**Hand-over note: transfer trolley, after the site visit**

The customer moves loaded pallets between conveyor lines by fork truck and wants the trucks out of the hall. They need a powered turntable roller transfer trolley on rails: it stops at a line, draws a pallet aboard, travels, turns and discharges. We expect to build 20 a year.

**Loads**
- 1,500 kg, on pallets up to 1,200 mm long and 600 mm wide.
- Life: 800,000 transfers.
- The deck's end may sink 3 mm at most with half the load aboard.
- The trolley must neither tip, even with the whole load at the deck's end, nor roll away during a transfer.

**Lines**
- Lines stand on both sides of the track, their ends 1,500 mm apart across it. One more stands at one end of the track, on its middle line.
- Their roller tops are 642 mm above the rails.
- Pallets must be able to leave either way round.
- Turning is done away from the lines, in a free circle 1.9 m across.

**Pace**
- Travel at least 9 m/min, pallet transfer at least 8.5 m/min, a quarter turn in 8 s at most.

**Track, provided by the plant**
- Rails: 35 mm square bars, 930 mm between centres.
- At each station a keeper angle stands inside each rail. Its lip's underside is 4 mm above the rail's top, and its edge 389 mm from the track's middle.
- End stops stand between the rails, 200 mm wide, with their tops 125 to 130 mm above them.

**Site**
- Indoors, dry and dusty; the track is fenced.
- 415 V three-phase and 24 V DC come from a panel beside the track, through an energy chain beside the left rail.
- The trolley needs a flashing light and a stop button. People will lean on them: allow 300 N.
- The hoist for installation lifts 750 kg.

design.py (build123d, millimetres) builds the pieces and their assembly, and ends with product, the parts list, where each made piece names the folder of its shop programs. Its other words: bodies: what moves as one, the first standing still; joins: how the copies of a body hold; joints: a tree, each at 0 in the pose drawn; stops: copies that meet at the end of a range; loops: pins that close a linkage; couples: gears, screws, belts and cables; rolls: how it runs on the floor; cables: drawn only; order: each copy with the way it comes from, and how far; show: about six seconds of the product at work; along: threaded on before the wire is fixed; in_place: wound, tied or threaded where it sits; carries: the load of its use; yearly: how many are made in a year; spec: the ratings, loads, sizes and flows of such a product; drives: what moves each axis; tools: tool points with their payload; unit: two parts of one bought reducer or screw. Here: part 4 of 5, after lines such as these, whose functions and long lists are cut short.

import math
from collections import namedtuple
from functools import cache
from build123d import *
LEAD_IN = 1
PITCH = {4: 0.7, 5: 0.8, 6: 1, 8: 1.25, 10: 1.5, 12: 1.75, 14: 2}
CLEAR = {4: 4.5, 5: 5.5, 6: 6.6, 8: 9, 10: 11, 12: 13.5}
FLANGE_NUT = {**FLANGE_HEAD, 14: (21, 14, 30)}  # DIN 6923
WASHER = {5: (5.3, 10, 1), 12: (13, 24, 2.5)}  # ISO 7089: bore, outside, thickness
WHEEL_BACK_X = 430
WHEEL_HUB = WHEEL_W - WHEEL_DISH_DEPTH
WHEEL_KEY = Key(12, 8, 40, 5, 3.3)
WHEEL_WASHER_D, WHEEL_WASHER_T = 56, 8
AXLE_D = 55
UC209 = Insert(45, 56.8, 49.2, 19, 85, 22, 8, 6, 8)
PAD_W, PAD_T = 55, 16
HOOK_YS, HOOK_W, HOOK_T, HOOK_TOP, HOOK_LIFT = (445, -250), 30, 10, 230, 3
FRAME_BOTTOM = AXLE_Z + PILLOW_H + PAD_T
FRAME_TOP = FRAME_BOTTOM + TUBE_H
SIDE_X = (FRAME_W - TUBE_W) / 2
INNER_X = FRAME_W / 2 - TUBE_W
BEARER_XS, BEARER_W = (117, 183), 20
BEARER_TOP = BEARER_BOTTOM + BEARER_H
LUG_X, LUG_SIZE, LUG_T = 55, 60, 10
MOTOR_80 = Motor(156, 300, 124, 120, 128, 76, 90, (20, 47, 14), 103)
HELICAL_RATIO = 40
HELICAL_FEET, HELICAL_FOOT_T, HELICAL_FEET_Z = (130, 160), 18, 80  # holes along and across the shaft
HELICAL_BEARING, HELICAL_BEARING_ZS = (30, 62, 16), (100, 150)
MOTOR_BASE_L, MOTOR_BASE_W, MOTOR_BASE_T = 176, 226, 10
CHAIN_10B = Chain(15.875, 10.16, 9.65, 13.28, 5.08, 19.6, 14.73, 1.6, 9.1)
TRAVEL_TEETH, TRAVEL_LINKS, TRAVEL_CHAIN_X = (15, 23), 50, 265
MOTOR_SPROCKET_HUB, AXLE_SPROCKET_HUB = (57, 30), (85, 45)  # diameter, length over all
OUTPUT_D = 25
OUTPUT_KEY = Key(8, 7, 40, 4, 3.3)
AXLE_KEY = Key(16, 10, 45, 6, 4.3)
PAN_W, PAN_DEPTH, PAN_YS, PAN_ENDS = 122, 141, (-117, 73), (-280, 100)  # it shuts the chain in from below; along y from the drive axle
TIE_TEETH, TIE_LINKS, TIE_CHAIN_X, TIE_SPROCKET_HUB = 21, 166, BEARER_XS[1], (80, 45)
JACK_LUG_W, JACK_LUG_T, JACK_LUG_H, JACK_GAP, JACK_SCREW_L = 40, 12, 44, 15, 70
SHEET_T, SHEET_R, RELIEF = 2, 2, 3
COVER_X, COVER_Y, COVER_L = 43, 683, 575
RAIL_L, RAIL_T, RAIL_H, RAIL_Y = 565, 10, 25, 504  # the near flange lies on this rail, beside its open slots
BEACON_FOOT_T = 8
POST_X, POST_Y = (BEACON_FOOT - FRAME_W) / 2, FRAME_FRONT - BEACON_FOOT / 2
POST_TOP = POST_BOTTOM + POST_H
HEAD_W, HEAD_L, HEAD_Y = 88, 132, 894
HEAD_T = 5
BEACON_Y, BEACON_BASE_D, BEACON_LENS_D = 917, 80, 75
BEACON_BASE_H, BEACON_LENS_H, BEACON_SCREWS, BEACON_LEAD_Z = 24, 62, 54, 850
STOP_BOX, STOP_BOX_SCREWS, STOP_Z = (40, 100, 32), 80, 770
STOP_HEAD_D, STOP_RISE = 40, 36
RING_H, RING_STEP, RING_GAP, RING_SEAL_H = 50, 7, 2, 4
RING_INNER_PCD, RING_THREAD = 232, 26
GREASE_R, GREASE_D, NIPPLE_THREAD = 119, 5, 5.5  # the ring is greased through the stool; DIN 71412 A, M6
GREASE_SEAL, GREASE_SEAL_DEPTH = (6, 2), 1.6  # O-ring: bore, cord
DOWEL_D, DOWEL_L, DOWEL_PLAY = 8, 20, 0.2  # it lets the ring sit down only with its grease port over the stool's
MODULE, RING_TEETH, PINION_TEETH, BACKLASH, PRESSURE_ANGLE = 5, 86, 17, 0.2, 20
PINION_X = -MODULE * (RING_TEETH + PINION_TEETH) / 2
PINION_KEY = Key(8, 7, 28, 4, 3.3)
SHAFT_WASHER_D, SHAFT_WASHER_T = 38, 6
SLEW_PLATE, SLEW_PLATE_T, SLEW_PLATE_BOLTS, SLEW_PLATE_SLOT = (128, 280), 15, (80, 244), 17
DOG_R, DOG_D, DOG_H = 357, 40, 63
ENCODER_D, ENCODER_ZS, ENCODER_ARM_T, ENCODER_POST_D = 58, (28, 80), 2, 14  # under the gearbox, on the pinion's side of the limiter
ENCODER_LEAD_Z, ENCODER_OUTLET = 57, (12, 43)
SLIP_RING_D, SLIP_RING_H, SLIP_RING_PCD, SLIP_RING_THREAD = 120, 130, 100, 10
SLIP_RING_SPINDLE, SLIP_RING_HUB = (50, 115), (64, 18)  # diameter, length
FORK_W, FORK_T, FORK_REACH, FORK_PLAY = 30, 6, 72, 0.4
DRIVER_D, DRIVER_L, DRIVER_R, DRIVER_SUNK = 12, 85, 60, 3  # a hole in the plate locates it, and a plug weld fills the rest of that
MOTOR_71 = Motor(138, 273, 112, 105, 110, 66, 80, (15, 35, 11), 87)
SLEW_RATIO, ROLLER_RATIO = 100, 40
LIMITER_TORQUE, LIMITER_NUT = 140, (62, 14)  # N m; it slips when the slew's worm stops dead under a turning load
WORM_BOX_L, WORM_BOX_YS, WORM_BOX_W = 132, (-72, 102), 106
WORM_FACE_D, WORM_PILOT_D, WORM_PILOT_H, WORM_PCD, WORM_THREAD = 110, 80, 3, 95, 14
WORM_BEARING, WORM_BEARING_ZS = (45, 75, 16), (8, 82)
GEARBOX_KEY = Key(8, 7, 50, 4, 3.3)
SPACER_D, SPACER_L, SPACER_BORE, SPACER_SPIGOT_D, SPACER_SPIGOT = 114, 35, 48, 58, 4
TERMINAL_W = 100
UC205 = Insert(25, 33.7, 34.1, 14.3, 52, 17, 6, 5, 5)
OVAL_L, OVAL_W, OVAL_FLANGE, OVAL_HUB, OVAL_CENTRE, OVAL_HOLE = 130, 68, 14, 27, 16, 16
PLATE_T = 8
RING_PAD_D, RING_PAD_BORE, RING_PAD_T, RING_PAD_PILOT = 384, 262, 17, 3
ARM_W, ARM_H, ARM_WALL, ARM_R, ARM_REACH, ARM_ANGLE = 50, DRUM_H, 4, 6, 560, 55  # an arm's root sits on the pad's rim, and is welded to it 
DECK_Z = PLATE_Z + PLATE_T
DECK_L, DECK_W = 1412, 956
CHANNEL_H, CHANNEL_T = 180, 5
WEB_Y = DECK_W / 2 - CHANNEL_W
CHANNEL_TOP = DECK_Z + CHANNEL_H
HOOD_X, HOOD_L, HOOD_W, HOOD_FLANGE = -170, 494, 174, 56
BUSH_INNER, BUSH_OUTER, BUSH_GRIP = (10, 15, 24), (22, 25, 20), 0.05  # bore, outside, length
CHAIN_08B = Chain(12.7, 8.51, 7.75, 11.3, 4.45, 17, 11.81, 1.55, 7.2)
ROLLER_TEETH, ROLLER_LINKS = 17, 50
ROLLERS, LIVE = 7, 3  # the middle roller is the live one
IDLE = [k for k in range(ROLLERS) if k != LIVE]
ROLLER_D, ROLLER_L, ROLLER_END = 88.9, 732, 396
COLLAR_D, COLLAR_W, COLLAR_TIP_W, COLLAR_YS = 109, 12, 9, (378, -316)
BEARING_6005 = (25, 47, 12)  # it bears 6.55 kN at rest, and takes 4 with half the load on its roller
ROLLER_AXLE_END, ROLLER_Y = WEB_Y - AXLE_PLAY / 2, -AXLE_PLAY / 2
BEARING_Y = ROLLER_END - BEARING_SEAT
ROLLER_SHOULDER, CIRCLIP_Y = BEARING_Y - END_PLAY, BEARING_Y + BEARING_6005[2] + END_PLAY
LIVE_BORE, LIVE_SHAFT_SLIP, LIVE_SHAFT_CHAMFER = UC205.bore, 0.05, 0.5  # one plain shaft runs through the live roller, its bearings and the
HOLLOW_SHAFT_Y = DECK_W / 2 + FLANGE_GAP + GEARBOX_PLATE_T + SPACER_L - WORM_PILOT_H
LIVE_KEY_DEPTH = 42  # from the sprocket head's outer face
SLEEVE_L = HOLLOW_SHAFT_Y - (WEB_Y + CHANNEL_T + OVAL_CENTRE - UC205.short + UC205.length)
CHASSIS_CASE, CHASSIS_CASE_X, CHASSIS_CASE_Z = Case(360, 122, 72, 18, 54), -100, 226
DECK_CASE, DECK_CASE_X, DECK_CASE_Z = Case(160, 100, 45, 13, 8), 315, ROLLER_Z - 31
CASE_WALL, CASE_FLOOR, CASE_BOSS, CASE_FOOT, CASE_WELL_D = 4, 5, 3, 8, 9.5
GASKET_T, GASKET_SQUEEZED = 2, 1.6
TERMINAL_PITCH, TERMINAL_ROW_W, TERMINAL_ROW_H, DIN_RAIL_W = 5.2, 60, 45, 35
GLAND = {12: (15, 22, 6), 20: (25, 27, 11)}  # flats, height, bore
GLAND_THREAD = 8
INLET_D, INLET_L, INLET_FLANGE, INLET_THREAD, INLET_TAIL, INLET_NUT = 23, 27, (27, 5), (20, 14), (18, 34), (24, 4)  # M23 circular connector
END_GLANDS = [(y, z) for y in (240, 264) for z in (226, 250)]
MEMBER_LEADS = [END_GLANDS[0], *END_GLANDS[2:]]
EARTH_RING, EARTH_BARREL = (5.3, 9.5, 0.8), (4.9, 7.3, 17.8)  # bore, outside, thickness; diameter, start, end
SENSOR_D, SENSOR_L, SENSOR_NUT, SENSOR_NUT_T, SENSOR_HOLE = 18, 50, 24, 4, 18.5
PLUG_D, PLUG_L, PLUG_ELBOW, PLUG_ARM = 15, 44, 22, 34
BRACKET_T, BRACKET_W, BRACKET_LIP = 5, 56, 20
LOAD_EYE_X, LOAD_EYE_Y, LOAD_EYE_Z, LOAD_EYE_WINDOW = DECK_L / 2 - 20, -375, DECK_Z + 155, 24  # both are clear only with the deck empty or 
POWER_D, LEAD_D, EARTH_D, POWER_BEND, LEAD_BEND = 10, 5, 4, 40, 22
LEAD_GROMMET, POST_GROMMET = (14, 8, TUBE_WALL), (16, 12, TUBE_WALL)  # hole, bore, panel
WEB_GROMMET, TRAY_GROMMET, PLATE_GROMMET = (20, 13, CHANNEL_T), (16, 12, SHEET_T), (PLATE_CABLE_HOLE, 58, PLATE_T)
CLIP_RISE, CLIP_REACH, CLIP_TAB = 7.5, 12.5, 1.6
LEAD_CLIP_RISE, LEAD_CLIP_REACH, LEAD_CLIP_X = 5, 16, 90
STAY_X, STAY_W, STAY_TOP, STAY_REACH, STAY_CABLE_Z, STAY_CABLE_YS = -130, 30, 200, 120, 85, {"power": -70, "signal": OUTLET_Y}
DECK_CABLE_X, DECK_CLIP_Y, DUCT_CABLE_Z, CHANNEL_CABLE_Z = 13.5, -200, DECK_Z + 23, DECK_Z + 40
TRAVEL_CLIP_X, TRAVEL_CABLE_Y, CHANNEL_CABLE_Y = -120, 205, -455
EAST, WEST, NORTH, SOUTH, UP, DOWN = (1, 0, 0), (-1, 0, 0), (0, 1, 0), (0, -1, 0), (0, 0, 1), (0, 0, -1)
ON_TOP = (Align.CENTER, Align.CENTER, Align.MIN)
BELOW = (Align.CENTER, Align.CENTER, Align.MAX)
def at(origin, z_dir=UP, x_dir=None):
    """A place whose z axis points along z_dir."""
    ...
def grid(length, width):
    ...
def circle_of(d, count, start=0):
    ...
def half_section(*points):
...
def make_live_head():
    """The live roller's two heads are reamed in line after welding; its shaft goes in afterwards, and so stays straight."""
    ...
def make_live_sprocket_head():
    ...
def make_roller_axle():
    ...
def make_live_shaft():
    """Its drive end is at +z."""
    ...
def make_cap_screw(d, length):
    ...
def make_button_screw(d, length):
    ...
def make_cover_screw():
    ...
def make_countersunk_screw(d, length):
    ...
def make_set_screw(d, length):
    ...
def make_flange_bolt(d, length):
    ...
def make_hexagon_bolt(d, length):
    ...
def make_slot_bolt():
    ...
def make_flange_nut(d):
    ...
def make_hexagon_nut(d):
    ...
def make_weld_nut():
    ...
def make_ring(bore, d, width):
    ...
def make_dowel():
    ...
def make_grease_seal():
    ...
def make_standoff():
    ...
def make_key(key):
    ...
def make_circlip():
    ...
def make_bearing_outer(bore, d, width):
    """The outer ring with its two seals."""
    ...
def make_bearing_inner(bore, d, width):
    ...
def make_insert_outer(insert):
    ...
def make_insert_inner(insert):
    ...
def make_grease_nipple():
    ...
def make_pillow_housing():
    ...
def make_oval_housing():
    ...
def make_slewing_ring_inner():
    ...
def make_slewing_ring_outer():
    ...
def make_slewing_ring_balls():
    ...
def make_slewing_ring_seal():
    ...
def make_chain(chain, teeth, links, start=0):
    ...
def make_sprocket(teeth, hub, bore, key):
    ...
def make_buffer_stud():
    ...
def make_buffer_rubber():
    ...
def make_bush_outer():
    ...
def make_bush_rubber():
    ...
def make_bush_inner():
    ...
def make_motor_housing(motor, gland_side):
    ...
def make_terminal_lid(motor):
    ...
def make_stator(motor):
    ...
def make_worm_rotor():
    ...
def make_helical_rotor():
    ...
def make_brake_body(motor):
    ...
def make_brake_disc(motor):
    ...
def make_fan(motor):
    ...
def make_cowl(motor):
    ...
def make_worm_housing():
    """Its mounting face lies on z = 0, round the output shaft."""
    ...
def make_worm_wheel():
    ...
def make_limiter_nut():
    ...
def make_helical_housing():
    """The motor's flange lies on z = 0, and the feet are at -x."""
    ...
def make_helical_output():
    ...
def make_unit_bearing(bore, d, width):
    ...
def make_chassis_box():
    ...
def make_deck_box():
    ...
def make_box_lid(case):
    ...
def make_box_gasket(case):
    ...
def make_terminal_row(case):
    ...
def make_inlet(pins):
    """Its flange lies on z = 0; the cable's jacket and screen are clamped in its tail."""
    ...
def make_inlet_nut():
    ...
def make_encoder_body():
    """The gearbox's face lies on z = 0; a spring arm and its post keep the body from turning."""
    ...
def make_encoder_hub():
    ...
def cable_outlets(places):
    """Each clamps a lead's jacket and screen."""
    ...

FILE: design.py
def make_slip_ring_stator():
    spindle, depth = SLIP_RING_SPINDLE
    with BuildPart() as stator:
        Cylinder(SLIP_RING_D / 2, SLIP_RING_H, align=ON_TOP)
        chamfer(rims(stator, (SLIP_RING_D, SLIP_RING_H)), 3)
        with Locations((0, 0, SLIP_RING_H)):
            Hole(spindle / 2 + 0.05, depth + 0.1)
        with Locations(*SLIP_RING_HOLES):
            Hole(5 / 2, SLIP_RING_THREAD)
        cable_outlets(FIXED_OUTLETS.values())
    return stator.part


def make_slip_ring_rotor():
    (spindle, depth), (hub, _), slot = SLIP_RING_SPINDLE, SLIP_RING_HUB, DRIVER_D + FORK_PLAY
    with BuildPart() as rotor:
        revolve(stepped(SLIP_RING_H - depth, (spindle, SLIP_RING_H + 0.1), (hub, SLIP_RING_TOP)), Axis.Z)
        with BuildSketch(Plane.XY.offset(SLIP_RING_TOP)):
            RectangleRounded(FORK_W, FORK_REACH, 3, align=(Align.CENTER, Align.MIN))
            with Locations((0, FORK_REACH)):
                SlotCenterToCenter(2 * (FORK_REACH - DRIVER_R + 2), slot, rotation=90, mode=Mode.SUBTRACT)
        extrude(amount=-FORK_T)
        with Locations((0, DRIVER_R, SLIP_RING_TOP)):  # the pin's lead-in
            Cone(slot / 2 - LEAD_IN, slot / 2 + 2 * LEAD_IN, 3 * LEAD_IN, align=BELOW, mode=Mode.SUBTRACT)
        cable_outlets(TURNING_OUTLETS.values())
    return rotor.part


@cache
def make_gland(d):
    flats, height, bore = GLAND[d]
    with BuildPart() as gland:
        revolve(stepped(-GLAND_THREAD, (d, 0), (flats - 1, height)), Axis.Z)
        fillet(rims(gland, (flats - 1, height)), (flats - bore) / 3)
        extrude(hexagon(flats), amount=4)
        extrude(hexagon(flats, 7), amount=0.35 * height)
        Hole(bore / 2)
    return gland.part


@cache
def make_grommet(hole, bore, panel):
    """It is pushed in from one side, until its barb springs out behind the wall."""
    flange, barb = hole / 2 + 2, hole / 2 + 0.7
    with BuildPart() as ring:
        revolve(half_section((bore / 2, -panel - 2), (hole / 2 - 0.5, -panel - 2), (barb, -panel), (hole / 2, -panel), (hole / 2, 0), (flange, 0), (flange, 2), (bore / 2, 2)), Axis.Z)
        fillet(rims(ring, (2 * flange, 2), (bore, 2), (bore, -panel - 2)), 0.8)
    return ring.part


@cache
def make_cable_clip(d, rise, reach):
    """Its screw stands at the origin."""
    with BuildPart() as clip:
        with BuildSketch(Plane.XZ):
            with Locations((-reach, 0)):
                Rectangle(reach + 6, CLIP_TAB, align=(Align.MIN, Align.MIN))
            with Locations((-reach, rise)):
                Circle(rise - 0.1)
                Circle(d / 2 + 0.2, mode=Mode.SUBTRACT)
        extrude(amount=6, both=True)
        Hole(CLEAR[5] / 2)
    return clip.part


@cache
def make_earth_terminal():
    (bore, _, t), (d, start, end) = EARTH_RING, EARTH_BARREL
    with BuildPart() as terminal:
        add(make_ring(*EARTH_RING))
        Box(start + 2, 4, t, align=(Align.MIN, Align.CENTER, Align.MIN))
        with Locations(at((start, 0, (d + t) / 2 - 0.2), EAST)):
            Cylinder(d / 2, end - start, align=ON_TOP)
        Hole(bore / 2)
    return terminal.part


@cache
def make_sensor():
    """Its face lies on z = 0 and looks along +z; the M12 plug goes on at the back."""
    with BuildPart() as sensor:
        revolve(stepped(-SENSOR_L - 12, (12, -SENSOR_L), (SENSOR_D, 0)), Axis.Z)
        chamfer(rims(sensor, (SENSOR_D, 0)), 0.5)
    return sensor.part


@cache
def make_sensor_nut():
    with BuildPart() as nut:
        extrude(hexagon(SENSOR_NUT), amount=SENSOR_NUT_T)
        Hole(SENSOR_D / 2)
    return nut.part


@cache
def make_straight_plug():
    with BuildPart() as plug:
        revolve(stepped(2, (PLUG_D, 16), (PLUG_D - 2, PLUG_L - 10), (PLUG_D - 6, PLUG_L)), Axis.Z)
        Hole(12 / 2, 12)
    return plug.part


@cache
def make_angled_plug():
    with BuildPart() as plug:
        revolve(stepped(2, (PLUG_D, 16), (PLUG_D - 2, PLUG_ELBOW + 7)), Axis.Z)
        with Locations(at((0, 0, PLUG_ELBOW), EAST)):
            Cylinder(PLUG_D / 2 - 2.5, PLUG_ARM, align=ON_TOP)
        Hole(12 / 2, 12)
    return plug.part


def make_beacon_base():
    with BuildPart() as base:
        Cylinder(BEACON_BASE_D / 2, BEACON_BASE_H, align=ON_TOP)
        chamfer(rims(base, (BEACON_BASE_D, BEACON_BASE_H)), 1)
        with Locations((0, 0, BEACON_BASE_H)):  # the LED tower
            Cylinder(12, BEACON_LENS_H - 20, align=ON_TOP)
        Hole(10, 10)
        with Locations(*circle_of(BEACON_SCREWS, 2)):
            Hole(5 / 2, 14)
    return base.part


def make_beacon_lens():
    with BuildPart() as lens:
        Cylinder(BEACON_LENS_D / 2, BEACON_LENS_H, align=ON_TOP)
        fillet(rims(lens, (BEACON_LENS_D, BEACON_LENS_H)), 14)
        offset(amount=-2.5, openings=lens.faces().sort_by(Axis.Z)[0])
    return lens.part


def make_stop_box():
    width, length, height = STOP_BOX
    with BuildPart() as box:
        with BuildSketch():
            RectangleRounded(width, length, 5)
        extrude(amount=height)
        fillet(box.edges().group_by(Axis.Z)[-1], 2)
        with Locations(*((x, y, height) for x, y in circle_of(STOP_BOX_SCREWS, 2, 90))):
            CounterBoreHole(CLEAR[4] / 2, 4.5, 8)
        with Locations((0, 0, height)):
            Cylinder(15, 11, align=ON_TOP)
        Hole(10, 8)
    return box.part


def make_stop_head():
    with BuildPart() as head:
        revolve(stepped(11, (18, STOP_RISE - 18), (STOP_HEAD_D, STOP_RISE)), Axis.Z)
        fillet(rims(head, (STOP_HEAD_D, STOP_RISE)), 9)
    return head.part


# What is bought, what moves together, the steps of assembly and the cables' ways

def copies(name, *numbers):
    return [f"{name}-{k}" for k in numbers]


def every(name, count):
    return copies(name, *range(1, count + 1))


def point(place, z=0):
    return list((place * Pos(0, 0, z)).position)


def made(folder, material, finish):
    return {"folder": folder, "material": material, "finish": finish}


def bought(name, material, finish, grams, threads=()):
    return {"bought": name, "material": material, "finish": finish, "grams": grams, **({"threads": list(threads)} if threads else {})}


def standard(name, finish=None):
    return {"bought": name, **({"finish": finish} if finish else {})}


def thread(place, d, length, male=False, pitch=None):
    return {"male": male, "d": d, "pitch": pitch or PITCH[d], "from": point(place), "to": point(place, -length)}


def box_threads(holes):
    return [thread(hole.place, hole.d, hole.depth, pitch=1.5 if hole.d in GLAND else None) for hole in holes]


def flange_bolt(d, length, grams):
    return bought(f"serrated hexagon flange bolt DIN 6921 M{d}x{length}", "steel", ZINC, grams, [thread(Pos(), d, length, male=True)])


def flange_nut(d, grams):
    return bought(f"serrated hexagon flange nut DIN 6923 M{d}", "steel", ZINC, grams, [thread(at((0, 0, 0), DOWN), d, FLANGE_NUT[d][1])])


def locking_screw(kind, d, length, grams, head=0):
    return bought(f"self-locking {kind} M{d}x{length}, with a patch to DIN 267-28", "steel", BLACK, grams, [thread(Pos(0, 0, -head), d, length - head, male=True)])


def parallel_key(key, grams):
    return bought(f"parallel key DIN 6885 A {key.width}x{key.height}x{key.length}", "steel", "steel", grams)


def grommet(hole, bore, panel, grams):
    return {**bought(f"push-in rubber grommet for a {hole} mm hole, {hole} x {bore}, {panel} mm panel", "rubber", "black rubber", grams), "flexible": True}


def housed_bearing(prefix, name, insert, grams):
    grubs = [thread(p, insert.grub, (insert.rim - insert.bore) / 2) for p in grub_places(insert)]
    return {
        f"{prefix} housing": bought(name, "cast iron", GREY, grams[0]),
        f"{prefix} outer ring": bought(name, "steel", "steel", grams[1]),
        f"{prefix} inner ring": bought(name, "steel", "steel", grams[2], grubs)}


def brake_motor(prefix, name, motor, gland_side, grams):
    housing, stator, rotor, bearing, brake = grams
    return {
        f"{prefix} motor housing": bought(name, "aluminium", GREY, housing, [thread(motor_gland(motor, gland_side), 20, GLAND_THREAD, pitch=1.5)]),
        f"{prefix} terminal lid": bought(name, "aluminium", LIGHT_GREY, 170),
        f"{prefix} stator": bought(name, "steel", "copper", stator),
        f"{prefix} rotor": bought(name, "steel", "steel", rotor),
        f"{prefix} rotor bearing": bought(name, "steel", "steel", bearing),
        f"{prefix} brake": bought(name, "steel", ZINC, brake),
        f"{prefix} brake disc": bought(name, "steel", BLACK, 150),
        f"{prefix} fan": bought(name, "PP", "black plastic", 40),
        f"{prefix} cowl": bought(name, "steel", GREY, 400)}


def worm_gearmotor(prefix, name, gland_side):
    return {
        f"{prefix} gearbox": bought(name, "aluminium", GREY, 2700, [thread(p, 8, WORM_THREAD) for p in WORM_THREADS]),
        f"{prefix} worm wheel": bought(name, "phosphor bronze", "bronze", 2100),
        f"{prefix} output bearing": bought(name, "steel", "steel", 240),
        **brake_motor(prefix, name, MOTOR_71, gland_side, (1400, 2900, 2100, 45, 900))}


def gearmotor_fixed(prefix, rotor_bearings):
    names = ("gearbox", "motor housing", "terminal lid", "stator", "brake", "cowl")
    return [*(f"{prefix} {name}-1" for name in names), *every(f"{prefix} output bearing", 2), *every(f"{prefix} rotor bearing", rotor_bearings)]


def gearmotor_rotor(prefix):
    return [f"{prefix} {name}-1" for name in ("rotor", "brake disc", "fan")]


def axle_body(axle, corners):
    names = ("Shoulder ring", "Pillow inner ring", "Axle collar", "Collar screw", "Wheel key", "Wheel", "Wheel washer", "Wheel screw")
    return [axle, *(copy for name in names for copy in copies(name, *corners)), *(copy for k in corners for copy in both("Pillow grub screw", k))]


def both(name, k):
    """The two copies that belong to the k-th of something."""
    return copies(name, 2 * k - 1, 2 * k)


def roller_shell(k):
    heads = ["Live head-1", "Live sprocket head-1"] if k == LIVE else [f"{name} head-{IDLE.index(k) + 1}" for name in ("Bearing", "Sprocket")]
    return [f"Roller tube-{k + 1}", *both("Roller collar", k + 1), *heads]


def oval_inner(k):
    return [f"Oval inner ring-{k}", *both("Oval grub screw", k)]


def tie_sprocket(k):
    return [f"Axle key-{k + 1}", f"Tie sprocket-{k}", f"Sprocket screw-{k + 2}"]


def roller_name(k):
    return "rollers" if k == LIVE else f"roller {k + 1}"


def hinge(name, on, place, **more):
    return {"name": name, "type": "hinge", "on": on, "moves": name, "at": point(place), "axis": list(place.z_axis.direction), **more}


def put(names, way=UP, travel=60):
    return {"put": names, "from": list(way), "travel": travel}


def fit(name, places, travel=40, first=1):
    """Puts copies in along the axes of their places, those with the same way together."""
    ways = {}
    for k, place in enumerate(places, first):
        ways.setdefault(tuple(round(c, 6) for c in place.z_axis.direction), []).append(f"{name}-{k}")
    return [put(names, way, travel) for way, names in ways.items()]


def group(name, steps, way, travel):
    return [{"group": name, "steps": steps}, put([f"@{name}"], way, travel)]


def housed(prefix, k):
    return [f"{prefix} {name}-{k}" for name in ("housing", "outer ring", "inner ring")]


def axle_end_steps(k):
    end, way = AXLE_ENDS[k - 1], AXLE_ENDS[k - 1].z_axis.direction
    return [
        put([f"Shoulder ring-{k}"], way, 150),
        put(housed("Pillow", k), way, 150),
        *fit("Pillow grub screw", [AXLE_INSERTS[k - 1] * p for p in grub_places(UC209)], 8, 2 * k - 1),
        put([f"Axle collar-{k}"], way, 100),
        put([f"Collar screw-{k}"], end.x_axis.direction, 15),
        put([f"Wheel key-{k}"], end.x_axis.direction, 15),
        *(put([f"{name}-{k}"], way) for name in ("Wheel", "Wheel washer", "Wheel screw"))]


def tie_sprocket_steps(k):
    (key, sprocket, screw), turn = tie_sprocket(k), TIE_SPROCKETS[k - 1].x_axis.direction
    return [put([key], turn, 20), put([sprocket], EAST, 350), put([screw], turn, 20)]


def oval_grub_steps(k):
    return fit("Oval grub screw", [OVAL_INSERTS[k - 1] * p for p in grub_places(UC205)], 8, 2 * k - 1)


def shell_steps(k):
    tube, far_collar, near_collar, bearing_head, sprocket_head = roller_shell(k)
    return [{"put": [tube]}, put([far_collar, bearing_head], NORTH), put([near_collar, sprocket_head], SOUTH)]


def idle_roller_steps(n, k):
    steps = [*shell_steps(k), put([f"Roller axle-{n}"], NORTH, 2 * WEB_Y)]
    for end, way in ((2 * n - 1, SOUTH), (2 * n, NORTH)):
        steps += [put([f"Roller bearing outer-{end}", f"Roller bearing inner-{end}"], way), put([f"Circlip-{end}"], way, 30)]
    return group(f"roller {k + 1}", steps, UP, 160)


def cable(body, d, *corners, finish="black rubber"):
    """Straight runs with round corners."""
    radius, points = POWER_BEND if d > LEAD_D else LEAD_BEND, [Vector(*p) for p in corners]
    ways = [(b - a).normalized() for a, b in zip(points, points[1:])]
    through = [(points[0], ways[0])]
    for p, u, v in zip(points[1:], ways, ways[1:]):
        reach = radius * math.tan(math.radians(u.get_angle(v)) / 2)
        through += [(p - u * reach, u), (p + v * reach, v)]
    through.append((points[-1], ways[-1]))
    return {"d": d, "finish": finish, "through": [[body, list(p), list(way)] for p, way in through]}


def chassis_cable(d, *corners):
    return cable("chassis", d, *corners)


def main_terminal(gland):
    return point(gland, (TERMINAL_ROW_W - CHASSIS_CASE.width) / 2)


def from_inlet(name):
    return point(INLETS[name], -INLET_THREAD[1]), point(INLETS[name], -70)


def end_terminal(gland, case):
    return point(gland, (case.terminals * TERMINAL_PITCH - case.length) / 2)


def motor_terminal(name):
    return point(MOTOR_GLANDS[name], 20 - TERMINAL_W / 2)


def stay_cable(name, *start):
    """Through its clip on the stay, and up beside the slew motor into the slip ring."""
    (x, y, z), stay_y = point(SLIP_RING * FIXED_OUTLETS[name]), STAY_CABLE_YS[name]
    swerve = [(STAY_X + POWER_BEND, stay_y, STAY_CABLE_Z)] if stay_y != y else []
    return chassis_cable(POWER_D, *start, (start[-1][0], stay_y, STAY_CABLE_Z), *swerve, (x, y, STAY_CABLE_Z), (x, y, z))


def deck_cable(name, *end):
    """From the slip ring up through the plate, under the middle roller, and through the duct into the drive channel."""
    (x, y, z), crest, clips = point(SLIP_RING * TURNING_OUTLETS[name]), DECK_Z + 16, DECK_Z + CLIP_RISE
    return cable(
        "deck", POWER_D, (x, y, z), (x, y, crest), (x, -50, crest), (x, -95, clips), (x, -280, clips), (x, -320, DUCT_CABLE_Z), (x, CHANNEL_CABLE_Y, DUCT_CABLE_Z), *end)


def earth_lead(earth, body, *corners):
    barrel = [point(earth * Pos(EARTH_BARREL[2] + reach, 0, EARTH_BARREL[0] / 2)) for reach in (22, 0)]
    return cable(body, EARTH_D, *corners, *barrel, finish="green plastic")


def track_lead(gland, sensor):
    (_, y, z), (x, end_y, _) = point(gland), point(sensor)
    turn = 128 + (END_GLANDS[-1][0] - y) / 2
    return chassis_cable(LEAD_D, end_terminal(gland, CHASSIS_CASE), (turn, y, z), (turn, end_y, z), (x, end_y, z), point(sensor * SENSOR_TAIL, PLUG_L))


def load_lead(gland, eye, clipped=False):
    """Up from its gland and along the channel to its plug; a clipped one runs close to the web."""
    plug = eye * SENSOR_TAIL * at((PLUG_ARM, 0, PLUG_ELBOW), EAST)
    (x, y, z), end, web = point(gland, 50), point(plug), point(LEAD_CLIPS[0], LEAD_CLIP_RISE)[1]
    way = [(x, web, LOAD_EYE_Z), (point(plug, 100)[0], web, LOAD_EYE_Z), point(plug, 30)] if clipped else [(x, end[1], end[2])]
    return cable("deck", LEAD_D, end_terminal(gland, DECK_CASE), (x, y, z), *way, end)


def member_lead(k, *corners):
    """Into the left member, and along its inside."""
    y, z = MEMBER_LEADS[k]
    return chassis_cable(LEAD_D, end_terminal(LEFT_GLANDS[k], CHASSIS_CASE), (-SIDE_X, y, z), *corners)


YELLOW, GREY, LIGHT_GREY, BLACK, ZINC = "#c4b319 paint", "#34363b paint", "#4b4e55 paint", "blackened steel", "zinc steel"
S235, S355, C45, CRMO, DC01 = "mild steel S235", "structural steel S355", "steel C45", "alloy steel 42CrMo4", "steel DC01"
ACETAL, NBR = "acetal (POM)", "rubber NBR"
TRAVEL_UNIT = f"helical gearbox {HELICAL_RATIO}:1 with brake motor IEC 80, 0.55 kW, 415 V, brake 24 V 8 N m"
WORM_MOTOR_NAME = "brake motor IEC 71, 0.37 kW, 415 V, brake 24 V 4 N m"
SLEW_UNIT = f"worm gearbox size 63, {SLEW_RATIO}:1, with torque limiter set to {LIMITER_TORQUE} N m and {WORM_MOTOR_NAME}"
ROLLER_UNIT = f"worm gearbox size 63, {ROLLER_RATIO}:1, with {WORM_MOTOR_NAME}"
RING_UNIT = f"slewing ring, four-point ball bearing, {RING_TEETH} outside teeth, module {MODULE}"
BEACON_UNIT, STOP_UNIT, BUFFER_UNIT = "flashing LED beacon 24 V 3 W, red", "emergency stop station, two break contacts, 24 V", "rubber buffer 40 x 30, stud M8 x 23"
CHASSIS_BOX_UNIT, DECK_BOX_UNIT = "die-cast junction box 360 x 122 x 90, IP66", "die-cast junction box 160 x 100 x 60, IP66"
ENCODER_UNIT = "multi-turn absolute encoder 58 mm, blind hollow shaft 12, with torque support, CANopen and two limit outputs, 24 V 2 W"
SLIP_RING_UNIT = "enclosed slip ring 120 x 130, 14 ways, 500 V 10 A, IP65, with its own bearings, a driving fork and two screened leads at each end"
BUSH_UNIT, BUSH_PARTS = "rubber-metal bush 10 x 25 x 20/24", [f"Bush {name}-1" for name in ("inner", "rubber", "outer")]
INLET_THREADS = [thread(Pos(), *INLET_THREAD, male=True, pitch=1.5)]
LOW_LEAD, HIGH_LEAD = END_GLANDS[0][1], END_GLANDS[1][1]
TRAVEL_GLAND, SLEW_GLAND, DECK_GLAND = (MOTOR_GLANDS[name].position for name in ("travel", "slew", "deck"))
TRAVEL_CABLE_Z, UNDER_BOX_Z, ENCODER_END = FRAME_BOTTOM - CLIP_RISE, BOX_BOTTOM - GLAND[12][1] - LEAD_BEND, (ENCODER * Pos(0, ENCODER_D / 2, ENCODER_LEAD_Z)).position

if __name__ == "__main__":
    bearer, pad, lug, cover_rest, wheel = make_motor_bearer(), make_bearing_pad(), make_buffer_lug(), make_cover_rest(), make_wheel()
    axle_collar, wheel_washer, spacer = make_axle_collar(), make_wheel_washer(), make_gearbox_spacer()
    hook, pan_side = make_hold_down_hook(), make_pan_side()
    take_up_pad, jack_lug, shoulder_ring, slot_disc = make_take_up_pad(), make_jack_lug(), make_shoulder_ring(), make_slot_disc()
    deck_arm, eye_boss, shaft_washer = make_deck_arm(), make_eye_boss(), make_shaft_washer()
    strip, roller_tube, roller_collar = make_axle_strip(), make_roller_tube(), make_roller_collar()
    bearing_head, sprocket_head, roller_axle = make_bearing_head(), make_sprocket_head(), make_roller_axle()
    assembly = Compound(children=[
        LEFT_MEMBER * make_left_member(),  # Left member-1
        RIGHT_MEMBER * make_right_member(),  # Right member-1
        FRONT_MEMBER * make_front_member(),  # Front member-1
        REAR_MEMBER * make_rear_member(),  # Rear member-1
        FRONT_CROSS * make_front_cross_member(),  # Front cross member-1
        REAR_CROSS * make_rear_cross_member(),  # Rear cross member-1
        *[p * bearer for p in BEARERS],  # Motor bearer
        MOTOR_BASE * make_motor_base(),  # Motor base-1
        *[Pos(x, RAIL_Y, BEARER_TOP) * cover_rest for x in BEARER_XS],  # Cover rest
        Pos(INNER_X - RAIL_L / 2, RAIL_Y, FRAME_TOP - RAIL_H / 2) * make_cover_rail(),  # Cover rail-1
        Pos(POST_X, POST_Y, FRAME_TOP) * make_beacon_pad(),  # Beacon pad-1
        CABLE_STAY * make_cable_stay(),  # Cable stay-1
        TOW_BRACKET * make_tow_bracket(),  # Tow bracket-1
        *[p * Pos(0, 0, -HOOK_T / 2) * hook for p in HOOKS],  # Hold-down hook
        *[p * Pos(0, 0, -PAD_T / 2) * pad for p in PILLOWS[:2]],  # Bearing pad
        *[p * take_up_pad for p in TAKE_UP_PADS],  # Take-up pad
        *[p * jack_lug for p in JACK_LUGS],  # Jack lug
        *[at(p.position, tuple(p.z_axis.direction), (-p.z_axis.direction.Y, 0, 0)) * Pos(0, 0, -LUG_T) * lug for p in BUFFERS],  # Buffer lug
        *[p * make_buffer_stud() for p in (*BUFFERS, *STOP_BUFFERS)],  # Buffer stud
        *[p * make_buffer_rubber() for p in (*BUFFERS, *STOP_BUFFERS)],  # Buffer rubber
        *[p * make_flange_nut(8) for p in BUFFER_NUTS],  # Buffer nut
        Pos(0, 0, FRAME_TOP) * make_ring_seat(),  # Ring seat-1
        STOP_POST * make_stop_post(),  # Stop post-1
        PINION_GUARD * make_pinion_guard(),  # Pinion guard-1
        PINION_LID * make_pinion_lid(),  # Pinion lid-1
        Pos(COVER_X, COVER_Y, FRAME_TOP) * make_drive_cover(),  # Drive cover-1
        PAN * make_chain_pan(),  # Chain pan-1
        *[PAN * at((x, 0, 0), EAST) * pan_side for x in (-PAN_W / 2, PAN_W / 2 - SHEET_T)],  # Pan side
        *[p * Pos(0, 0, SHEET_T) * make_cover_screw() for p in (*COVER_SCREWS, *PAN_SCREWS, *LID_SCREWS)],  # Cover screw
        CHAIN_CASE * make_chain_case(),  # Chain case-1
        CHAIN_TROUGH * make_chain_trough(),  # Chain trough-1
        CHAIN_GUIDE * make_chain_guide(),  # Chain guide-1
        *[p * make_cap_screw(5, 16) for p in GUIDE_SCREWS],  # Guide screw
        *[p * Pos(0, 0, SHEET_T) * make_standoff() for p in STANDOFFS],  # Standoff
        *[p * Pos(0, 0, 2 * TIE_CASE_H) * make_button_screw(6, 10) for p in STANDOFFS],  # Case screw
        WEAR_STRIP * make_wear_strip(),  # Wear strip-1

        *[p * make_countersunk_screw(4, 12) for p in WEAR_SCREWS],  # Wear strip screw
        *[p * make_hexagon_nut(4) for p in WEAR_NUTS],  # Wear strip nut

        DRIVE_AXLE * make_drive_axle(),  # Drive axle-1
        IDLER_AXLE * make_idler_axle(),  # Idler axle-1
        *[p * make_pillow_housing() for p in PILLOWS],  # Pillow housing
        *[p * make_insert_outer(UC209) for p in AXLE_INSERTS],  # Pillow outer ring
        *[p * make_insert_inner(UC209) for p in AXLE_INSERTS],  # Pillow inner ring
        *[p * grub * make_set_screw(8, 6) for p in AXLE_INSERTS for grub in grub_screws(UC209)],  # Pillow grub screw
        *[p * make_flange_bolt(14, 35) for p in PILLOW_SEATS[:4]],  # Pillow screw
        *[p * make_slot_bolt() for p in SLOT_BOLTS],  # Slot bolt
        *[p * make_flange_nut(14) for p in PILLOW_SEATS[4:]],  # Pillow nut
        *[p * Pos(0, 0, JACK_SCREW_L) * make_hexagon_bolt(12, JACK_SCREW_L) for p in JACKS],  # Jack screw
        *[p * make_flange_nut(12) for p in JACK_NUTS],  # Jack nut
        *[p * Pos(0, 0, AXLE_SHOULDER) * shoulder_ring for p in AXLE_ENDS],  # Shoulder ring
        *[p * slot_disc for p in SLOT_DISCS],  # Slot disc
        *[p * axle_collar for p in AXLE_COLLARS],  # Axle collar
        *[p * COLLAR_SCREW * make_set_screw(8, 8) for p in AXLE_COLLARS],  # Collar screw
        *[p * key_place(*WHEEL_KEYSEATS[1]) * make_key(WHEEL_KEY) for p in AXLE_ENDS],  # Wheel key
        *[p * Pos(0, 0, WHEEL_BACK_X) * wheel for p in AXLE_ENDS],  # Wheel
        *[p * Pos(0, 0, WHEEL_BACK_X + WHEEL_HUB) * wheel_washer for p in AXLE_ENDS],  # Wheel washer
        *[p * Pos(0, 0, WHEEL_BACK_X + WHEEL_HUB + WHEEL_WASHER_T) * make_countersunk_screw(10, 30) for p in AXLE_ENDS],  # Wheel screw
        DRIVE_AXLE * key_place(*SPROCKET_KEYSEAT) * make_key(AXLE_KEY),  # Axle key-1
        DRIVE_AXLE * key_place(*TIE_KEYSEAT) * make_key(AXLE_KEY),  # Axle key-2
        IDLER_AXLE * key_place(*TIE_KEYSEAT) * make_key(AXLE_KEY),  # Axle key-3
        AXLE_SPROCKET * make_sprocket(TRAVEL_TEETH[1], AXLE_SPROCKET_HUB, AXLE_D, AXLE_KEY),  # Axle sprocket-1
        MOTOR_SPROCKET * make_sprocket(TRAVEL_TEETH[0], MOTOR_SPROCKET_HUB, OUTPUT_D, OUTPUT_KEY),  # Motor sprocket-1
        *[p * make_sprocket(TIE_TEETH, TIE_SPROCKET_HUB, AXLE_D, AXLE_KEY) for p in TIE_SPROCKETS],  # Tie sprocket
        AXLE_SPROCKET * set_screw_on_key(AXLE_KEY, AXLE_D, AXLE_SPROCKET_HUB[1] / 2) * make_set_screw(8, 10),  # Sprocket screw-1
        MOTOR_SPROCKET * set_screw_on_key(OUTPUT_KEY, OUTPUT_D, MOTOR_SPROCKET_HUB[1] / 2) * make_set_screw(8, 10),  # Sprocket screw-2
        TIE_SPROCKETS[0] * set_screw_on_key(AXLE_KEY, AXLE_D, TIE_SPROCKET_HUB[1] / 2) * make_set_screw(8, 10),  # Sprocket screw-3
        TIE_SPROCKETS[1] * set_screw_on_key(AXLE_KEY, AXLE_D, TIE_SPROCKET_HUB[1] / 2) * make_set_screw(8, 10),  # Sprocket screw-4
        TRAVEL_CHAIN * make_chain(CHAIN_10B, TRAVEL_TEETH, TRAVEL_LINKS),  # Travel chain-1
        TIE_CHAIN * make_chain(CHAIN_10B, (TIE_TEETH, TIE_TEETH), TIE_LINKS, TIE_START),  # Tie chain-1

        TRAVEL_MOTOR * make_helical_housing(),  # Travel gearbox-1
        TRAVEL_OUTPUT * make_helical_output(),  # Travel output shaft-1
        *[TRAVEL_MOTOR * Pos(0, 0, z) * make_unit_bearing(*HELICAL_BEARING) for z in HELICAL_BEARING_ZS],  # Travel output bearing
        TRAVEL_MOTOR * make_motor_housing(MOTOR_80, -1),  # Travel motor housing-1
        TRAVEL_MOTOR * make_terminal_lid(MOTOR_80),  # Travel terminal lid-1
        TRAVEL_MOTOR * make_stator(MOTOR_80),  # Travel stator-1
        TRAVEL_MOTOR * make_helical_rotor(),  # Travel rotor-1
        *[TRAVEL_MOTOR * p * make_unit_bearing(*MOTOR_80.bearing) for p in motor_bearings(MOTOR_80)],  # Travel rotor bearing
        TRAVEL_MOTOR * make_brake_body(MOTOR_80),  # Travel brake-1
        TRAVEL_MOTOR * make_brake_disc(MOTOR_80),  # Travel brake disc-1
        TRAVEL_MOTOR * make_fan(MOTOR_80),  # Travel fan-1
        TRAVEL_MOTOR * make_cowl(MOTOR_80),  # Travel cowl-1
        *[MOTOR_BASE * Pos(x, y, MOTOR_BASE_T + HELICAL_FOOT_T) * make_flange_bolt(10, 40) for x, y in grid(*HELICAL_FEET)],  # Gearmotor bolt
        *[MOTOR_BASE * at((x, y, 0), DOWN) * make_flange_nut(10) for x, y in grid(*HELICAL_FEET)],  # Gearmotor nut

        STOOL * make_ring_stool(),  # Ring stool-1
        STOOL * NIPPLE * make_grease_nipple(),  # Grease nipple-1
        RING * Pos(GREASE_R, 0, GREASE_SEAL_DEPTH / 2) * make_grease_seal(),  # Grease seal-1
        RING * Pos(*DOWEL, -DOWEL_L / 2) * make_dowel(),  # Ring dowel-1
        RING * make_slewing_ring_inner(),  # Slewing ring inner-1
        RING * make_slewing_ring_outer(),  # Slewing ring outer-1
        RING * make_slewing_ring_balls(),  # Slewing ring balls-1
        *[RING * Pos(0, 0, z) * make_slewing_ring_seal() for z in (RING_STEP, RING_H - RING_STEP - RING_SEAL_H)],  # Slewing ring seal
        *[at((x, y, FRAME_TOP), DOWN) * make_flange_bolt(12, 80) for x, y in STOOL_HOLES],  # Stool screw
        *[RING * at((x, y, RING_STEP), DOWN) * make_cap_screw(12, 60) for x, y in RING_HOLES],  # Ring screw
        PLATE * make_turntable_plate(),  # Turntable plate-1
        RING_PAD * make_ring_pad(),  # Ring pad-1
        RING_PAD * Pos(0, 0, RING_PAD_T) * make_deck_drum(),  # Deck drum-1
        *[p * deck_arm for p in ARMS],  # Deck arm
        ARMS[0] * Pos(DOG_R, 0, -ARM_H / 2 - DOG_H) * make_stop_dog(),  # Stop dog-1
        *[p * eye_boss for p in EYE_BOSSES],  # Eye boss
        *[p * at((0, 0, 0), DOWN) * make_cap_screw(12, 20) for p in EYE_BOSSES],  # Plate plug
        PLATE * Pos(0, DRIVER_R, PLATE_T - DRIVER_SUNK - DRIVER_L) * make_driver_pin(),  # Driver pin-1
        SLIP_RING * make_slip_ring_bridge(),  # Slip ring bridge-1
        SLIP_RING * make_slip_ring_stator(),  # Slip ring stator-1
        SLIP_RING * make_slip_ring_rotor(),  # Slip ring rotor-1
        *[SLIP_RING * at((x, y, -BRACKET_T), DOWN) * make_cap_screw(5, 12) for x, y in SLIP_RING_HOLES],  # Slip ring screw
        *[SLIP_RING * at((x, y, -BRACKET_T), DOWN) * make_cap_screw(6, 16) for x, y in BRIDGE_HOLES],  # Bridge screw

        Pos(PINION_X, 0, SLEW_PLATE_Z) * make_slew_plate(),  # Slew plate-1
        *[at((PINION_X + x, y, SLEW_PLATE_Z), DOWN) * make_flange_bolt(10, 30) for x, y in grid(*SLEW_PLATE_BOLTS)],  # Slew plate bolt
        *[p * Pos(0, 0, -SPACER_L) * spacer for p in (SLEW_GEARBOX, ROLLER_GEARBOX)],  # Gearbox spacer
        *[SLEW_GEARBOX * at((x, y, -SPACER_L - SLEW_PLATE_T), DOWN) * make_cap_screw(8, 60) for x, y in WORM_HOLES],  # Slew gearbox screw
        PINION * make_pinion_shaft(),  # Pinion shaft-1
        PINION * make_pinion(),  # Pinion-1
        PINION * key_place(*PINION_SHAFT_KEYSEATS[1]) * make_key(PINION_KEY),  # Pinion key-1
        PINION * key_place(*PINION_SHAFT_KEYSEATS[0]) * make_key(GEARBOX_KEY),  # Gearbox key-1
        *[p * shaft_washer for p in SHAFT_WASHERS],  # Shaft washer
        *[p * Pos(0, 0, SHAFT_WASHER_T) * make_countersunk_screw(8, 25) for p in SHAFT_WASHERS],  # Shaft screw
        ENCODER * make_encoder_body(),  # Encoder body-1
        ENCODER * make_encoder_hub(),  # Encoder hub-1
        ENCODER * ENCODER_GRUB * make_set_screw(4, 6),  # Encoder grub screw-1
        ENCODER * Pos(*WORM_HOLES[-1], ENCODER_ZS[0] + ENCODER_ARM_T) * make_cap_screw(8, 40),  # Encoder screw-1
        *[p * make_oval_housing() for p in OVALS],  # Oval housing
        *[p * make_insert_outer(UC205) for p in OVAL_INSERTS],  # Oval outer ring
        *[p * make_insert_inner(UC205) for p in OVAL_INSERTS],  # Oval inner ring
        *[p * grub * make_set_screw(6, 5) for p in OVAL_INSERTS for grub in grub_screws(UC205)],  # Oval grub screw
        *[p * at((0, 0, -OVAL_FLANGE - CHANNEL_T), DOWN) * make_cap_screw(12, 35) for p in OVAL_SEATS[:4]],  # Roller bearing screw
        *[p * make_flange_nut(12) for p in OVAL_SEATS[:4]],  # Roller bearing nut
        *[p * make_ring(*WASHER[12]) for p in OVAL_SEATS[4:]],  # Pinion bearing washer
        *[p * Pos(0, 0, WASHER[12][2]) * make_cap_screw(12, 30) for p in OVAL_SEATS[4:]],  # Pinion bearing screw

        SLEW_GEARBOX * make_worm_housing(),  # Slew gearbox-1
        SLEW_GEARBOX * make_worm_wheel(),  # Slew worm wheel-1
        SLEW_GEARBOX * Pos(0, 0, WORM_BOX_W + WORM_PILOT_H) * make_limiter_nut(),  # Slew limiter nut-1
        *[SLEW_GEARBOX * Pos(0, 0, z) * make_unit_bearing(*WORM_BEARING) for z in WORM_BEARING_ZS],  # Slew output bearing
        SLEW_MOTOR * make_motor_housing(MOTOR_71, 1),  # Slew motor housing-1
        SLEW_MOTOR * make_terminal_lid(MOTOR_71),  # Slew terminal lid-1
        SLEW_MOTOR * make_stator(MOTOR_71),  # Slew stator-1
        SLEW_MOTOR * make_worm_rotor(),  # Slew rotor-1
        *[SLEW_MOTOR * p * make_unit_bearing(*MOTOR_71.bearing) for p in WORM_MOTOR_BEARINGS],  # Slew rotor bearing
        SLEW_MOTOR * make_brake_body(MOTOR_71),  # Slew brake-1
        SLEW_MOTOR * make_brake_disc(MOTOR_71),  # Slew brake disc-1
        SLEW_MOTOR * make_fan(MOTOR_71),  # Slew fan-1
        SLEW_MOTOR * make_cowl(MOTOR_71),  # Slew cowl-1

        DRIVE_CHANNEL * make_drive_channel(),  # Drive channel-1
        IDLE_CHANNEL * make_idle_channel(),  # Idle channel-1
        *[p * strip for p in STRIPS],  # Axle strip
        *[p * make_weld_nut() for p in WELD_NUTS],  # Weld nut
        *[p * Pos(0, 0, CHANNEL_T) * make_cap_screw(8, 16) for p in FOOT_SCREWS],  # Foot screw
        TRAY * make_chain_tray(),  # Chain tray-1
        *[p * Pos(0, 0, SHEET_T) * make_cap_screw(5, 8) for p in TRAY_SCREWS],  # Tray screw
        DUCT * make_cable_duct(),  # Cable duct-1
        *[p * Pos(0, 0, 2 * SHEET_T) * make_cap_screw(5, 10) for p in DUCT_SCREWS],  # Duct screw
        *[p * Pos(0, 0, ROLLER_END - ROLLER_L / 2) * roller_tube for p in IDLE_ENDS],  # Roller tube
        *[p * Pos(0, 0, y) * roller_collar for p in IDLE_ENDS for y in COLLAR_YS],  # Roller collar
        *[IDLE_ENDS[k] * INWARD * bearing_head for k in IDLE],  # Bearing head
        *[DRIVE_ENDS[k] * INWARD * sprocket_head for k in IDLE],  # Sprocket head
        *[IDLE_ENDS[k] * roller_axle for k in IDLE],  # Roller axle
        *[p * Pos(0, 0, BEARING_Y) * make_bearing_outer(*BEARING_6005) for p in DEAD_ENDS],  # Roller bearing outer
        *[p * Pos(0, 0, BEARING_Y) * make_bearing_inner(*BEARING_6005) for p in DEAD_ENDS],  # Roller bearing inner
        *[p * Pos(0, 0, CIRCLIP_Y) * make_circlip() for p in DEAD_ENDS],  # Circlip
        *[DRIVE_ENDS[k] * Pos(0, 0, ROLLER_AXLE_END + CHANNEL_T) * make_flange_bolt(8, 25) for k in IDLE],  # Axle bolt
        *[IDLE_ENDS[k] * Pos(0, 0, ROLLER_AXLE_END) * make_cap_screw(8, 20) for k in IDLE],  # Axle screw
        IDLE_ENDS[LIVE] * INWARD * make_live_head(),  # Live head-1
        DRIVE_ENDS[LIVE] * INWARD * make_live_sprocket_head(),  # Live sprocket head-1
        DRIVE_ENDS[LIVE] * INWARD * set_screw_on_key(GEARBOX_KEY, LIVE_BORE, LIVE_KEY_DEPTH) * make_set_screw(8, 10),  # Sprocket screw-5
        LIVE_SHAFT * make_live_shaft(),  # Live shaft-1
        LIVE_SHAFT * key_place(*LIVE_SHAFT_KEYSEATS[0]) * make_key(GEARBOX_KEY),  # Gearbox key-2
        LIVE_SHAFT * key_place(*LIVE_SHAFT_KEYSEATS[1]) * make_key(GEARBOX_KEY),  # Gearbox key-3
        LIVE_SHAFT * Pos(0, 0, HOLLOW_SHAFT_Y - SLEEVE_L) * make_shaft_sleeve(),  # Shaft sleeve-1
        *[p * make_chain(CHAIN_08B, (ROLLER_TEETH, ROLLER_TEETH), ROLLER_LINKS) for p in ROLLER_CHAINS],  # Roller chain
        PILLAR * make_pillar(),  # Pillar-1
        BUSH * make_bush_inner(),  # Bush inner-1
        BUSH * Pos(0, 0, (BUSH_INNER[2] - BUSH_OUTER[2]) / 2) * make_bush_rubber(),  # Bush rubber-1
        BUSH * Pos(0, 0, (BUSH_INNER[2] - BUSH_OUTER[2]) / 2) * make_bush_outer(),  # Bush outer-1
        BUSH * Pos(0, 0, BUSH_INNER[2]) * make_flange_bolt(10, 40),  # Pillar screw-1
        GEARBOX_PLATE * make_gearbox_plate(),  # Gearbox plate-1
        *[GEARBOX_PLATE * at((x, y, 0), DOWN) * make_cap_screw(8, 55) for x, y in WORM_HOLES],  # Roller gearbox screw
        Pos(0, -DECK_W / 2, CHANNEL_TOP) * make_chain_guard(),  # Chain guard-1
        Pos(HOOD_X, -DECK_W / 2, CHANNEL_TOP + SHEET_T) * make_motor_hood(),  # Motor hood-1
        *[p * Pos(0, 0, SHEET_T) * make_button_screw(8, 16) for p in GUARD_SCREWS],  # Guard screw
        *[p * Pos(0, 0, 2 * SHEET_T) * make_button_screw(8, 16) for p in HOOD_SCREWS],  # Guard screw

        ROLLER_GEARBOX * make_worm_housing(),  # Deck gearbox-1
        at(ROLLER_GEARBOX.position, SOUTH, ROLLER_TURNS[LIVE]) * make_worm_wheel(),  # Deck worm wheel-1
        *[ROLLER_GEARBOX * Pos(0, 0, z) * make_unit_bearing(*WORM_BEARING) for z in WORM_BEARING_ZS],  # Deck output bearing
        ROLLER_MOTOR * make_motor_housing(MOTOR_71, -1),  # Deck motor housing-1
        ROLLER_MOTOR * make_terminal_lid(MOTOR_71),  # Deck terminal lid-1
        ROLLER_MOTOR * make_stator(MOTOR_71),  # Deck stator-1
        ROLLER_MOTOR * make_worm_rotor(),  # Deck rotor-1
        *[ROLLER_MOTOR * p * make_unit_bearing(*MOTOR_71.bearing) for p in WORM_MOTOR_BEARINGS],  # Deck rotor bearing
        ROLLER_MOTOR * make_brake_body(MOTOR_71),  # Deck brake-1
        ROLLER_MOTOR * make_brake_disc(MOTOR_71),  # Deck brake disc-1
        ROLLER_MOTOR * make_fan(MOTOR_71),  # Deck fan-1
        ROLLER_MOTOR * make_cowl(MOTOR_71),  # Deck cowl-1

        POST * Pos(0, 0, -BEACON_FOOT_T) * make_beacon_foot(),  # Beacon foot-1
        POST * make_beacon_post(),  # Beacon post-1
        Pos(POST_X, HEAD_Y, POST_TOP) * make_beacon_head(),  # Beacon head-1
        *[p * make_cap_screw(8, 16) for p in POST_SCREWS],  # Post screw
        BEACON * make_beacon_base(),  # Beacon base-1
        BEACON * Pos(0, 0, BEACON_BASE_H) * make_beacon_lens(),  # Beacon lens-1
        *[BEACON * at((x, y, -HEAD_T), DOWN) * make_cap_screw(5, 16) for x, y in circle_of(BEACON_SCREWS, 2)],  # Beacon screw
        STOP_BUTTON * make_stop_box(),  # Stop button box-1
        STOP_BUTTON * Pos(0, 0, STOP_BOX[2]) * make_stop_head(),  # Stop button head-1
        *[p * Pos(0, 0, STOP_BOX[2] - 8) * make_cap_screw(4, 30) for p in STOP_SCREWS],  # Stop button screw
        CHASSIS_BOX * make_chassis_box(),  # Chassis box-1
        CHASSIS_BOX * Pos(0, 0, CHASSIS_CASE.depth) * make_box_gasket(CHASSIS_CASE),  # Chassis box gasket-1
        CHASSIS_BOX * Pos(0, 0, CHASSIS_CASE.depth + GASKET_SQUEEZED) * make_box_lid(CHASSIS_CASE),  # Chassis box lid-1
        CHASSIS_BOX * Pos(0, 0, CASE_FLOOR + CASE_BOSS) * make_terminal_row(CHASSIS_CASE),  # Chassis terminals-1
        DECK_BOX * make_deck_box(),  # Deck box-1
        DECK_BOX * Pos(0, 0, DECK_CASE.depth) * make_box_gasket(DECK_CASE),  # Deck box gasket-1
        DECK_BOX * Pos(0, 0, DECK_CASE.depth + GASKET_SQUEEZED) * make_box_lid(DECK_CASE),  # Deck box lid-1
        DECK_BOX * Pos(0, 0, CASE_FLOOR + CASE_BOSS) * make_terminal_row(DECK_CASE),  # Deck terminals-1
        *[p * Pos(0, 0, CASE_FOOT) * make_cap_screw(5, 12) for p in (*CHASSIS_BOX_SCREWS, *DECK_BOX_SCREWS)],  # Box screw
        *[p * Pos(x, y, case.depth + GASKET_SQUEEZED + 6) * make_cap_screw(5, 16) for p, case in BOXES for x, y in case_lid_screws(case)],  # Lid screw
        *[p * Pos(x, y, CASE_FLOOR + CASE_BOSS + 1.5) * make_cap_screw(4, 6) for p, case in BOXES for x, y in case_rail_screws(case)],  # Terminal screw
        *[INLETS[name] * make_inlet(8) for name in MOTOR_GLANDS],  # Motor inlet
        INLETS["signal"] * make_inlet(19),  # Signal inlet-1
        *[p * make_inlet_nut() for p in INLET_NUTS],  # Inlet nut
        *[p * make_gland(20) for p in (*MAIN_GLANDS.values(), SIGNAL_GLAND, *MOTOR_GLANDS.values())],  # Large gland
        *[p * make_gland(12) for p in (*CHASSIS_LEAD_GLANDS, *DECK_LEAD_GLANDS)],  # Small gland
        *[p * make_earth_terminal() for p in EARTHS],  # Earth terminal
        *[p * Pos(0, 0, EARTH_RING[2]) * make_ring(*WASHER[5]) for p in EARTHS],  # Earth washer
        *[p * Pos(0, 0, EARTH_RING[2] + WASHER[5][2]) * make_cap_screw(5, 8) for p in EARTHS],  # Earth screw
        SIDE_BRACKET * make_side_bracket(),  # Side bracket-1
        TRACK_BRACKET * make_track_bracket(),  # Track bracket-1
        *[p * Pos(0, 0, BRACKET_T) * make_cap_screw(5, 10) for p in (*SIDE_BRACKET_SCREWS, *TRACK_BRACKET_SCREWS)],  # Bracket screw
        *[p * make_sensor() for p in (INDEX_EYE, *LOAD_EYES)],  # Photocell
        *[p * make_sensor() for p in TRACK_SENSORS],  # Track sensor
        *[p * make_sensor_nut() for p in SENSOR_NUTS],  # Sensor nut

        *[p * SENSOR_TAIL * make_straight_plug() for p in (INDEX_EYE, *TRACK_SENSORS)],  # Straight plug
        *[p * SENSOR_TAIL * make_angled_plug() for p in LOAD_EYES],  # Angled plug
        *[p * make_grommet(*LEAD_GROMMET) for p in LEAD_GROMMETS],  # Lead grommet
        *[p * make_grommet(*WEB_GROMMET) for p in WEB_GROMMETS],  # Web grommet
        *[p * make_grommet(*TRAY_GROMMET) for p in TRAY_GROMMETS],  # Tray grommet
        POST_GROMMET_PLACE * make_grommet(*POST_GROMMET),  # Post grommet-1
        Pos(0, 0, DECK_Z) * make_grommet(*PLATE_GROMMET),  # Plate grommet-1
        *[p * make_cable_clip(POWER_D, CLIP_RISE, CLIP_REACH) for p in CLIPS],  # Cable clip
        *[p * make_cable_clip(LEAD_D, LEAD_CLIP_RISE, LEAD_CLIP_REACH) for p in LEAD_CLIPS],  # Lead clip
        *[p * Pos(0, 0, CLIP_TAB) * make_cap_screw(5, 8) for p in (*CLIPS, *LEAD_CLIPS)],  # Clip screw
    ])

product = {
    "name": "Turntable roller transfer trolley",
    "yearly": 20,
    "pieces": {
        "Left member": made("left_member", S235, YELLOW),
        "Right member": made("right_member", S235, YELLOW),
        "Front member": made("front_member", S235, YELLOW),
        "Rear member": made("rear_member", S235, YELLOW),
        "Front cross member": made("front_cross_member", S235, YELLOW),
        "Rear cross member": made("rear_cross_member", S235, YELLOW),
        "Motor bearer": made("motor_bearer", S235, YELLOW),
        "Motor base": made("motor_base", S235, YELLOW),
        "Cover rest": made("cover_rest", S235, YELLOW),
        "Cable stay": made("cable_stay", S235, YELLOW),
        "Bearing pad": made("bearing_pad", S235, YELLOW),
        "Buffer lug": made("buffer_lug", S235, YELLOW),
        "Ring seat": made("ring_seat", S235, YELLOW),
        "Stop post": made("stop_post", S355, YELLOW),
        "Drive cover": made("drive_cover", DC01, YELLOW),
        "Drive axle": made("drive_axle", C45, BLACK),
        "Idler axle": made("idler_axle", C45, BLACK),
        "Axle collar": made("axle_collar", C45, BLACK),
        "Wheel": made("wheel", C45, BLACK),
        "Wheel washer": made("wheel_washer", C45, BLACK),
        "Ring stool": made("ring_stool", S355, BLACK),
        "Turntable plate": made("turntable_plate", S355, YELLOW),
        "Stop dog": made("stop_dog", S355, YELLOW),
        "Slew plate": made("slew_plate", S235, BLACK),
        "Gearbox spacer": made("gearbox_spacer", "aluminium 6061-T6", "aluminium"),
        "Pinion shaft": made("pinion_shaft", CRMO, BLACK),
        "Pinion": made("pinion", CRMO, BLACK),
        "Shaft washer": made("shaft_washer", C45, BLACK),
        "Drive channel": made("drive_channel", S235, YELLOW),
        "Idle channel": made("idle_channel", S235, YELLOW),
        "Axle strip": made("axle_strip", S235, YELLOW),
        "Roller tube": made("roller_tube", S235, YELLOW),
        "Roller collar": made("roller_collar", S235, YELLOW),
        "Bearing head": made("bearing_head", S355, YELLOW),
        "Sprocket head": made("sprocket_head", S355, BLACK),
        "Roller axle": made("roller_axle", C45, YELLOW),
        "Live shaft": made("live_shaft", C45, BLACK),
        "Shaft sleeve": made("shaft_sleeve", S235, BLACK),
        "Pillar": made("pillar", S235, YELLOW),
        "Gearbox plate": made("gearbox_plate", S235, BLACK),
        "Chain guard": made("chain_guard", DC01, YELLOW),
        "Motor hood": made("motor_hood", DC01, YELLOW),
        "Beacon foot": made("beacon_foot", S235, YELLOW),
        "Beacon post": made("beacon_post", S235, YELLOW),
        "Beacon head": made("beacon_head", S235, YELLOW),
        "Side bracket": made("side_bracket", S235, YELLOW),
        "Tow bracket": made("tow_bracket", S235, YELLOW),
        "Track bracket": made("track_bracket", S235, YELLOW),
        "Cover rail": made("cover_rail", S235, YELLOW),
        "Beacon pad": made("beacon_pad", S235, YELLOW),
        "Pinion guard": made("pinion_guard", S235, YELLOW),
        "Chain tray": made("chain_tray", DC01, YELLOW),
        "Ring pad": made("ring_pad", S355, YELLOW),
        "Deck drum": made("deck_drum", S355, YELLOW),
        "Deck arm": made("deck_arm", S355, YELLOW),
        "Eye boss": made("eye_boss", S355, YELLOW),
        "Pinion lid": made("pinion_lid", DC01, YELLOW),
        "Hold-down hook": made("hold_down_hook", S355, YELLOW),
        "Chain pan": made("chain_pan", DC01, YELLOW),
        "Pan side": made("pan_side", DC01, YELLOW),
        "Chain case": made("chain_case", DC01, YELLOW),
        "Live head": made("live_head", S355, YELLOW),
        "Live sprocket head": made("live_sprocket_head", S355, BLACK),
        "Shoulder ring": made("shoulder_ring", C45, BLACK),
        "Take-up pad": made("take_up_pad", S355, YELLOW),
        "Jack lug": made("jack_lug", S235, YELLOW),
        "Chain trough": made("chain_trough", DC01, YELLOW),
        "Chain guide": made("chain_guide", ACETAL, "black plastic"),
        "Slot disc": made("slot_disc", NBR, "black rubber"),
        "Slip ring bridge": made("slip_ring_bridge", S235, ZINC),
        "Driver pin": made("driver_pin", S235, YELLOW),
        "Cable duct": made("cable_duct", DC01, YELLOW),
        "Wear strip": made("wear_strip", ACETAL, "black plastic"),

        "Travel gearbox": bought(TRAVEL_UNIT, "cast iron", GREY, 6500),
        "Travel output shaft": bought(TRAVEL_UNIT, "steel", "steel", 2900),
        "Travel output bearing": bought(TRAVEL_UNIT, "steel", "steel", 200),
        **brake_motor("Travel", TRAVEL_UNIT, MOTOR_80, -1, (1800, 4300, 2900, 105, 1400)),
        **worm_gearmotor("Slew", SLEW_UNIT, 1),
        "Slew limiter nut": bought(SLEW_UNIT, "steel", ZINC, 240),
        **worm_gearmotor("Deck", ROLLER_UNIT, -1),
        "Slewing ring inner": bought(RING_UNIT, "steel", BLACK, 8500, [thread(at((x, y, 0), DOWN), 12, RING_THREAD) for x, y in STOOL_HOLES]),
        "Slewing ring outer": bought(RING_UNIT, "steel", BLACK, 24000),
        "Slewing ring balls": bought(RING_UNIT, "steel", "chrome", 1000),
        "Slewing ring seal": bought(RING_UNIT, "rubber NBR", "black rubber", 10),
        **housed_bearing("Pillow", "pillow block ball bearing unit UCP209", UC209, (1520, 374, 306)),
        **housed_bearing("Oval", "oval flange ball bearing unit UCFL205", UC205, (430, 105, 86)),
        "Roller bearing outer": standard("BEARING 6005"),
        "Roller bearing inner": standard("BEARING 6005"),
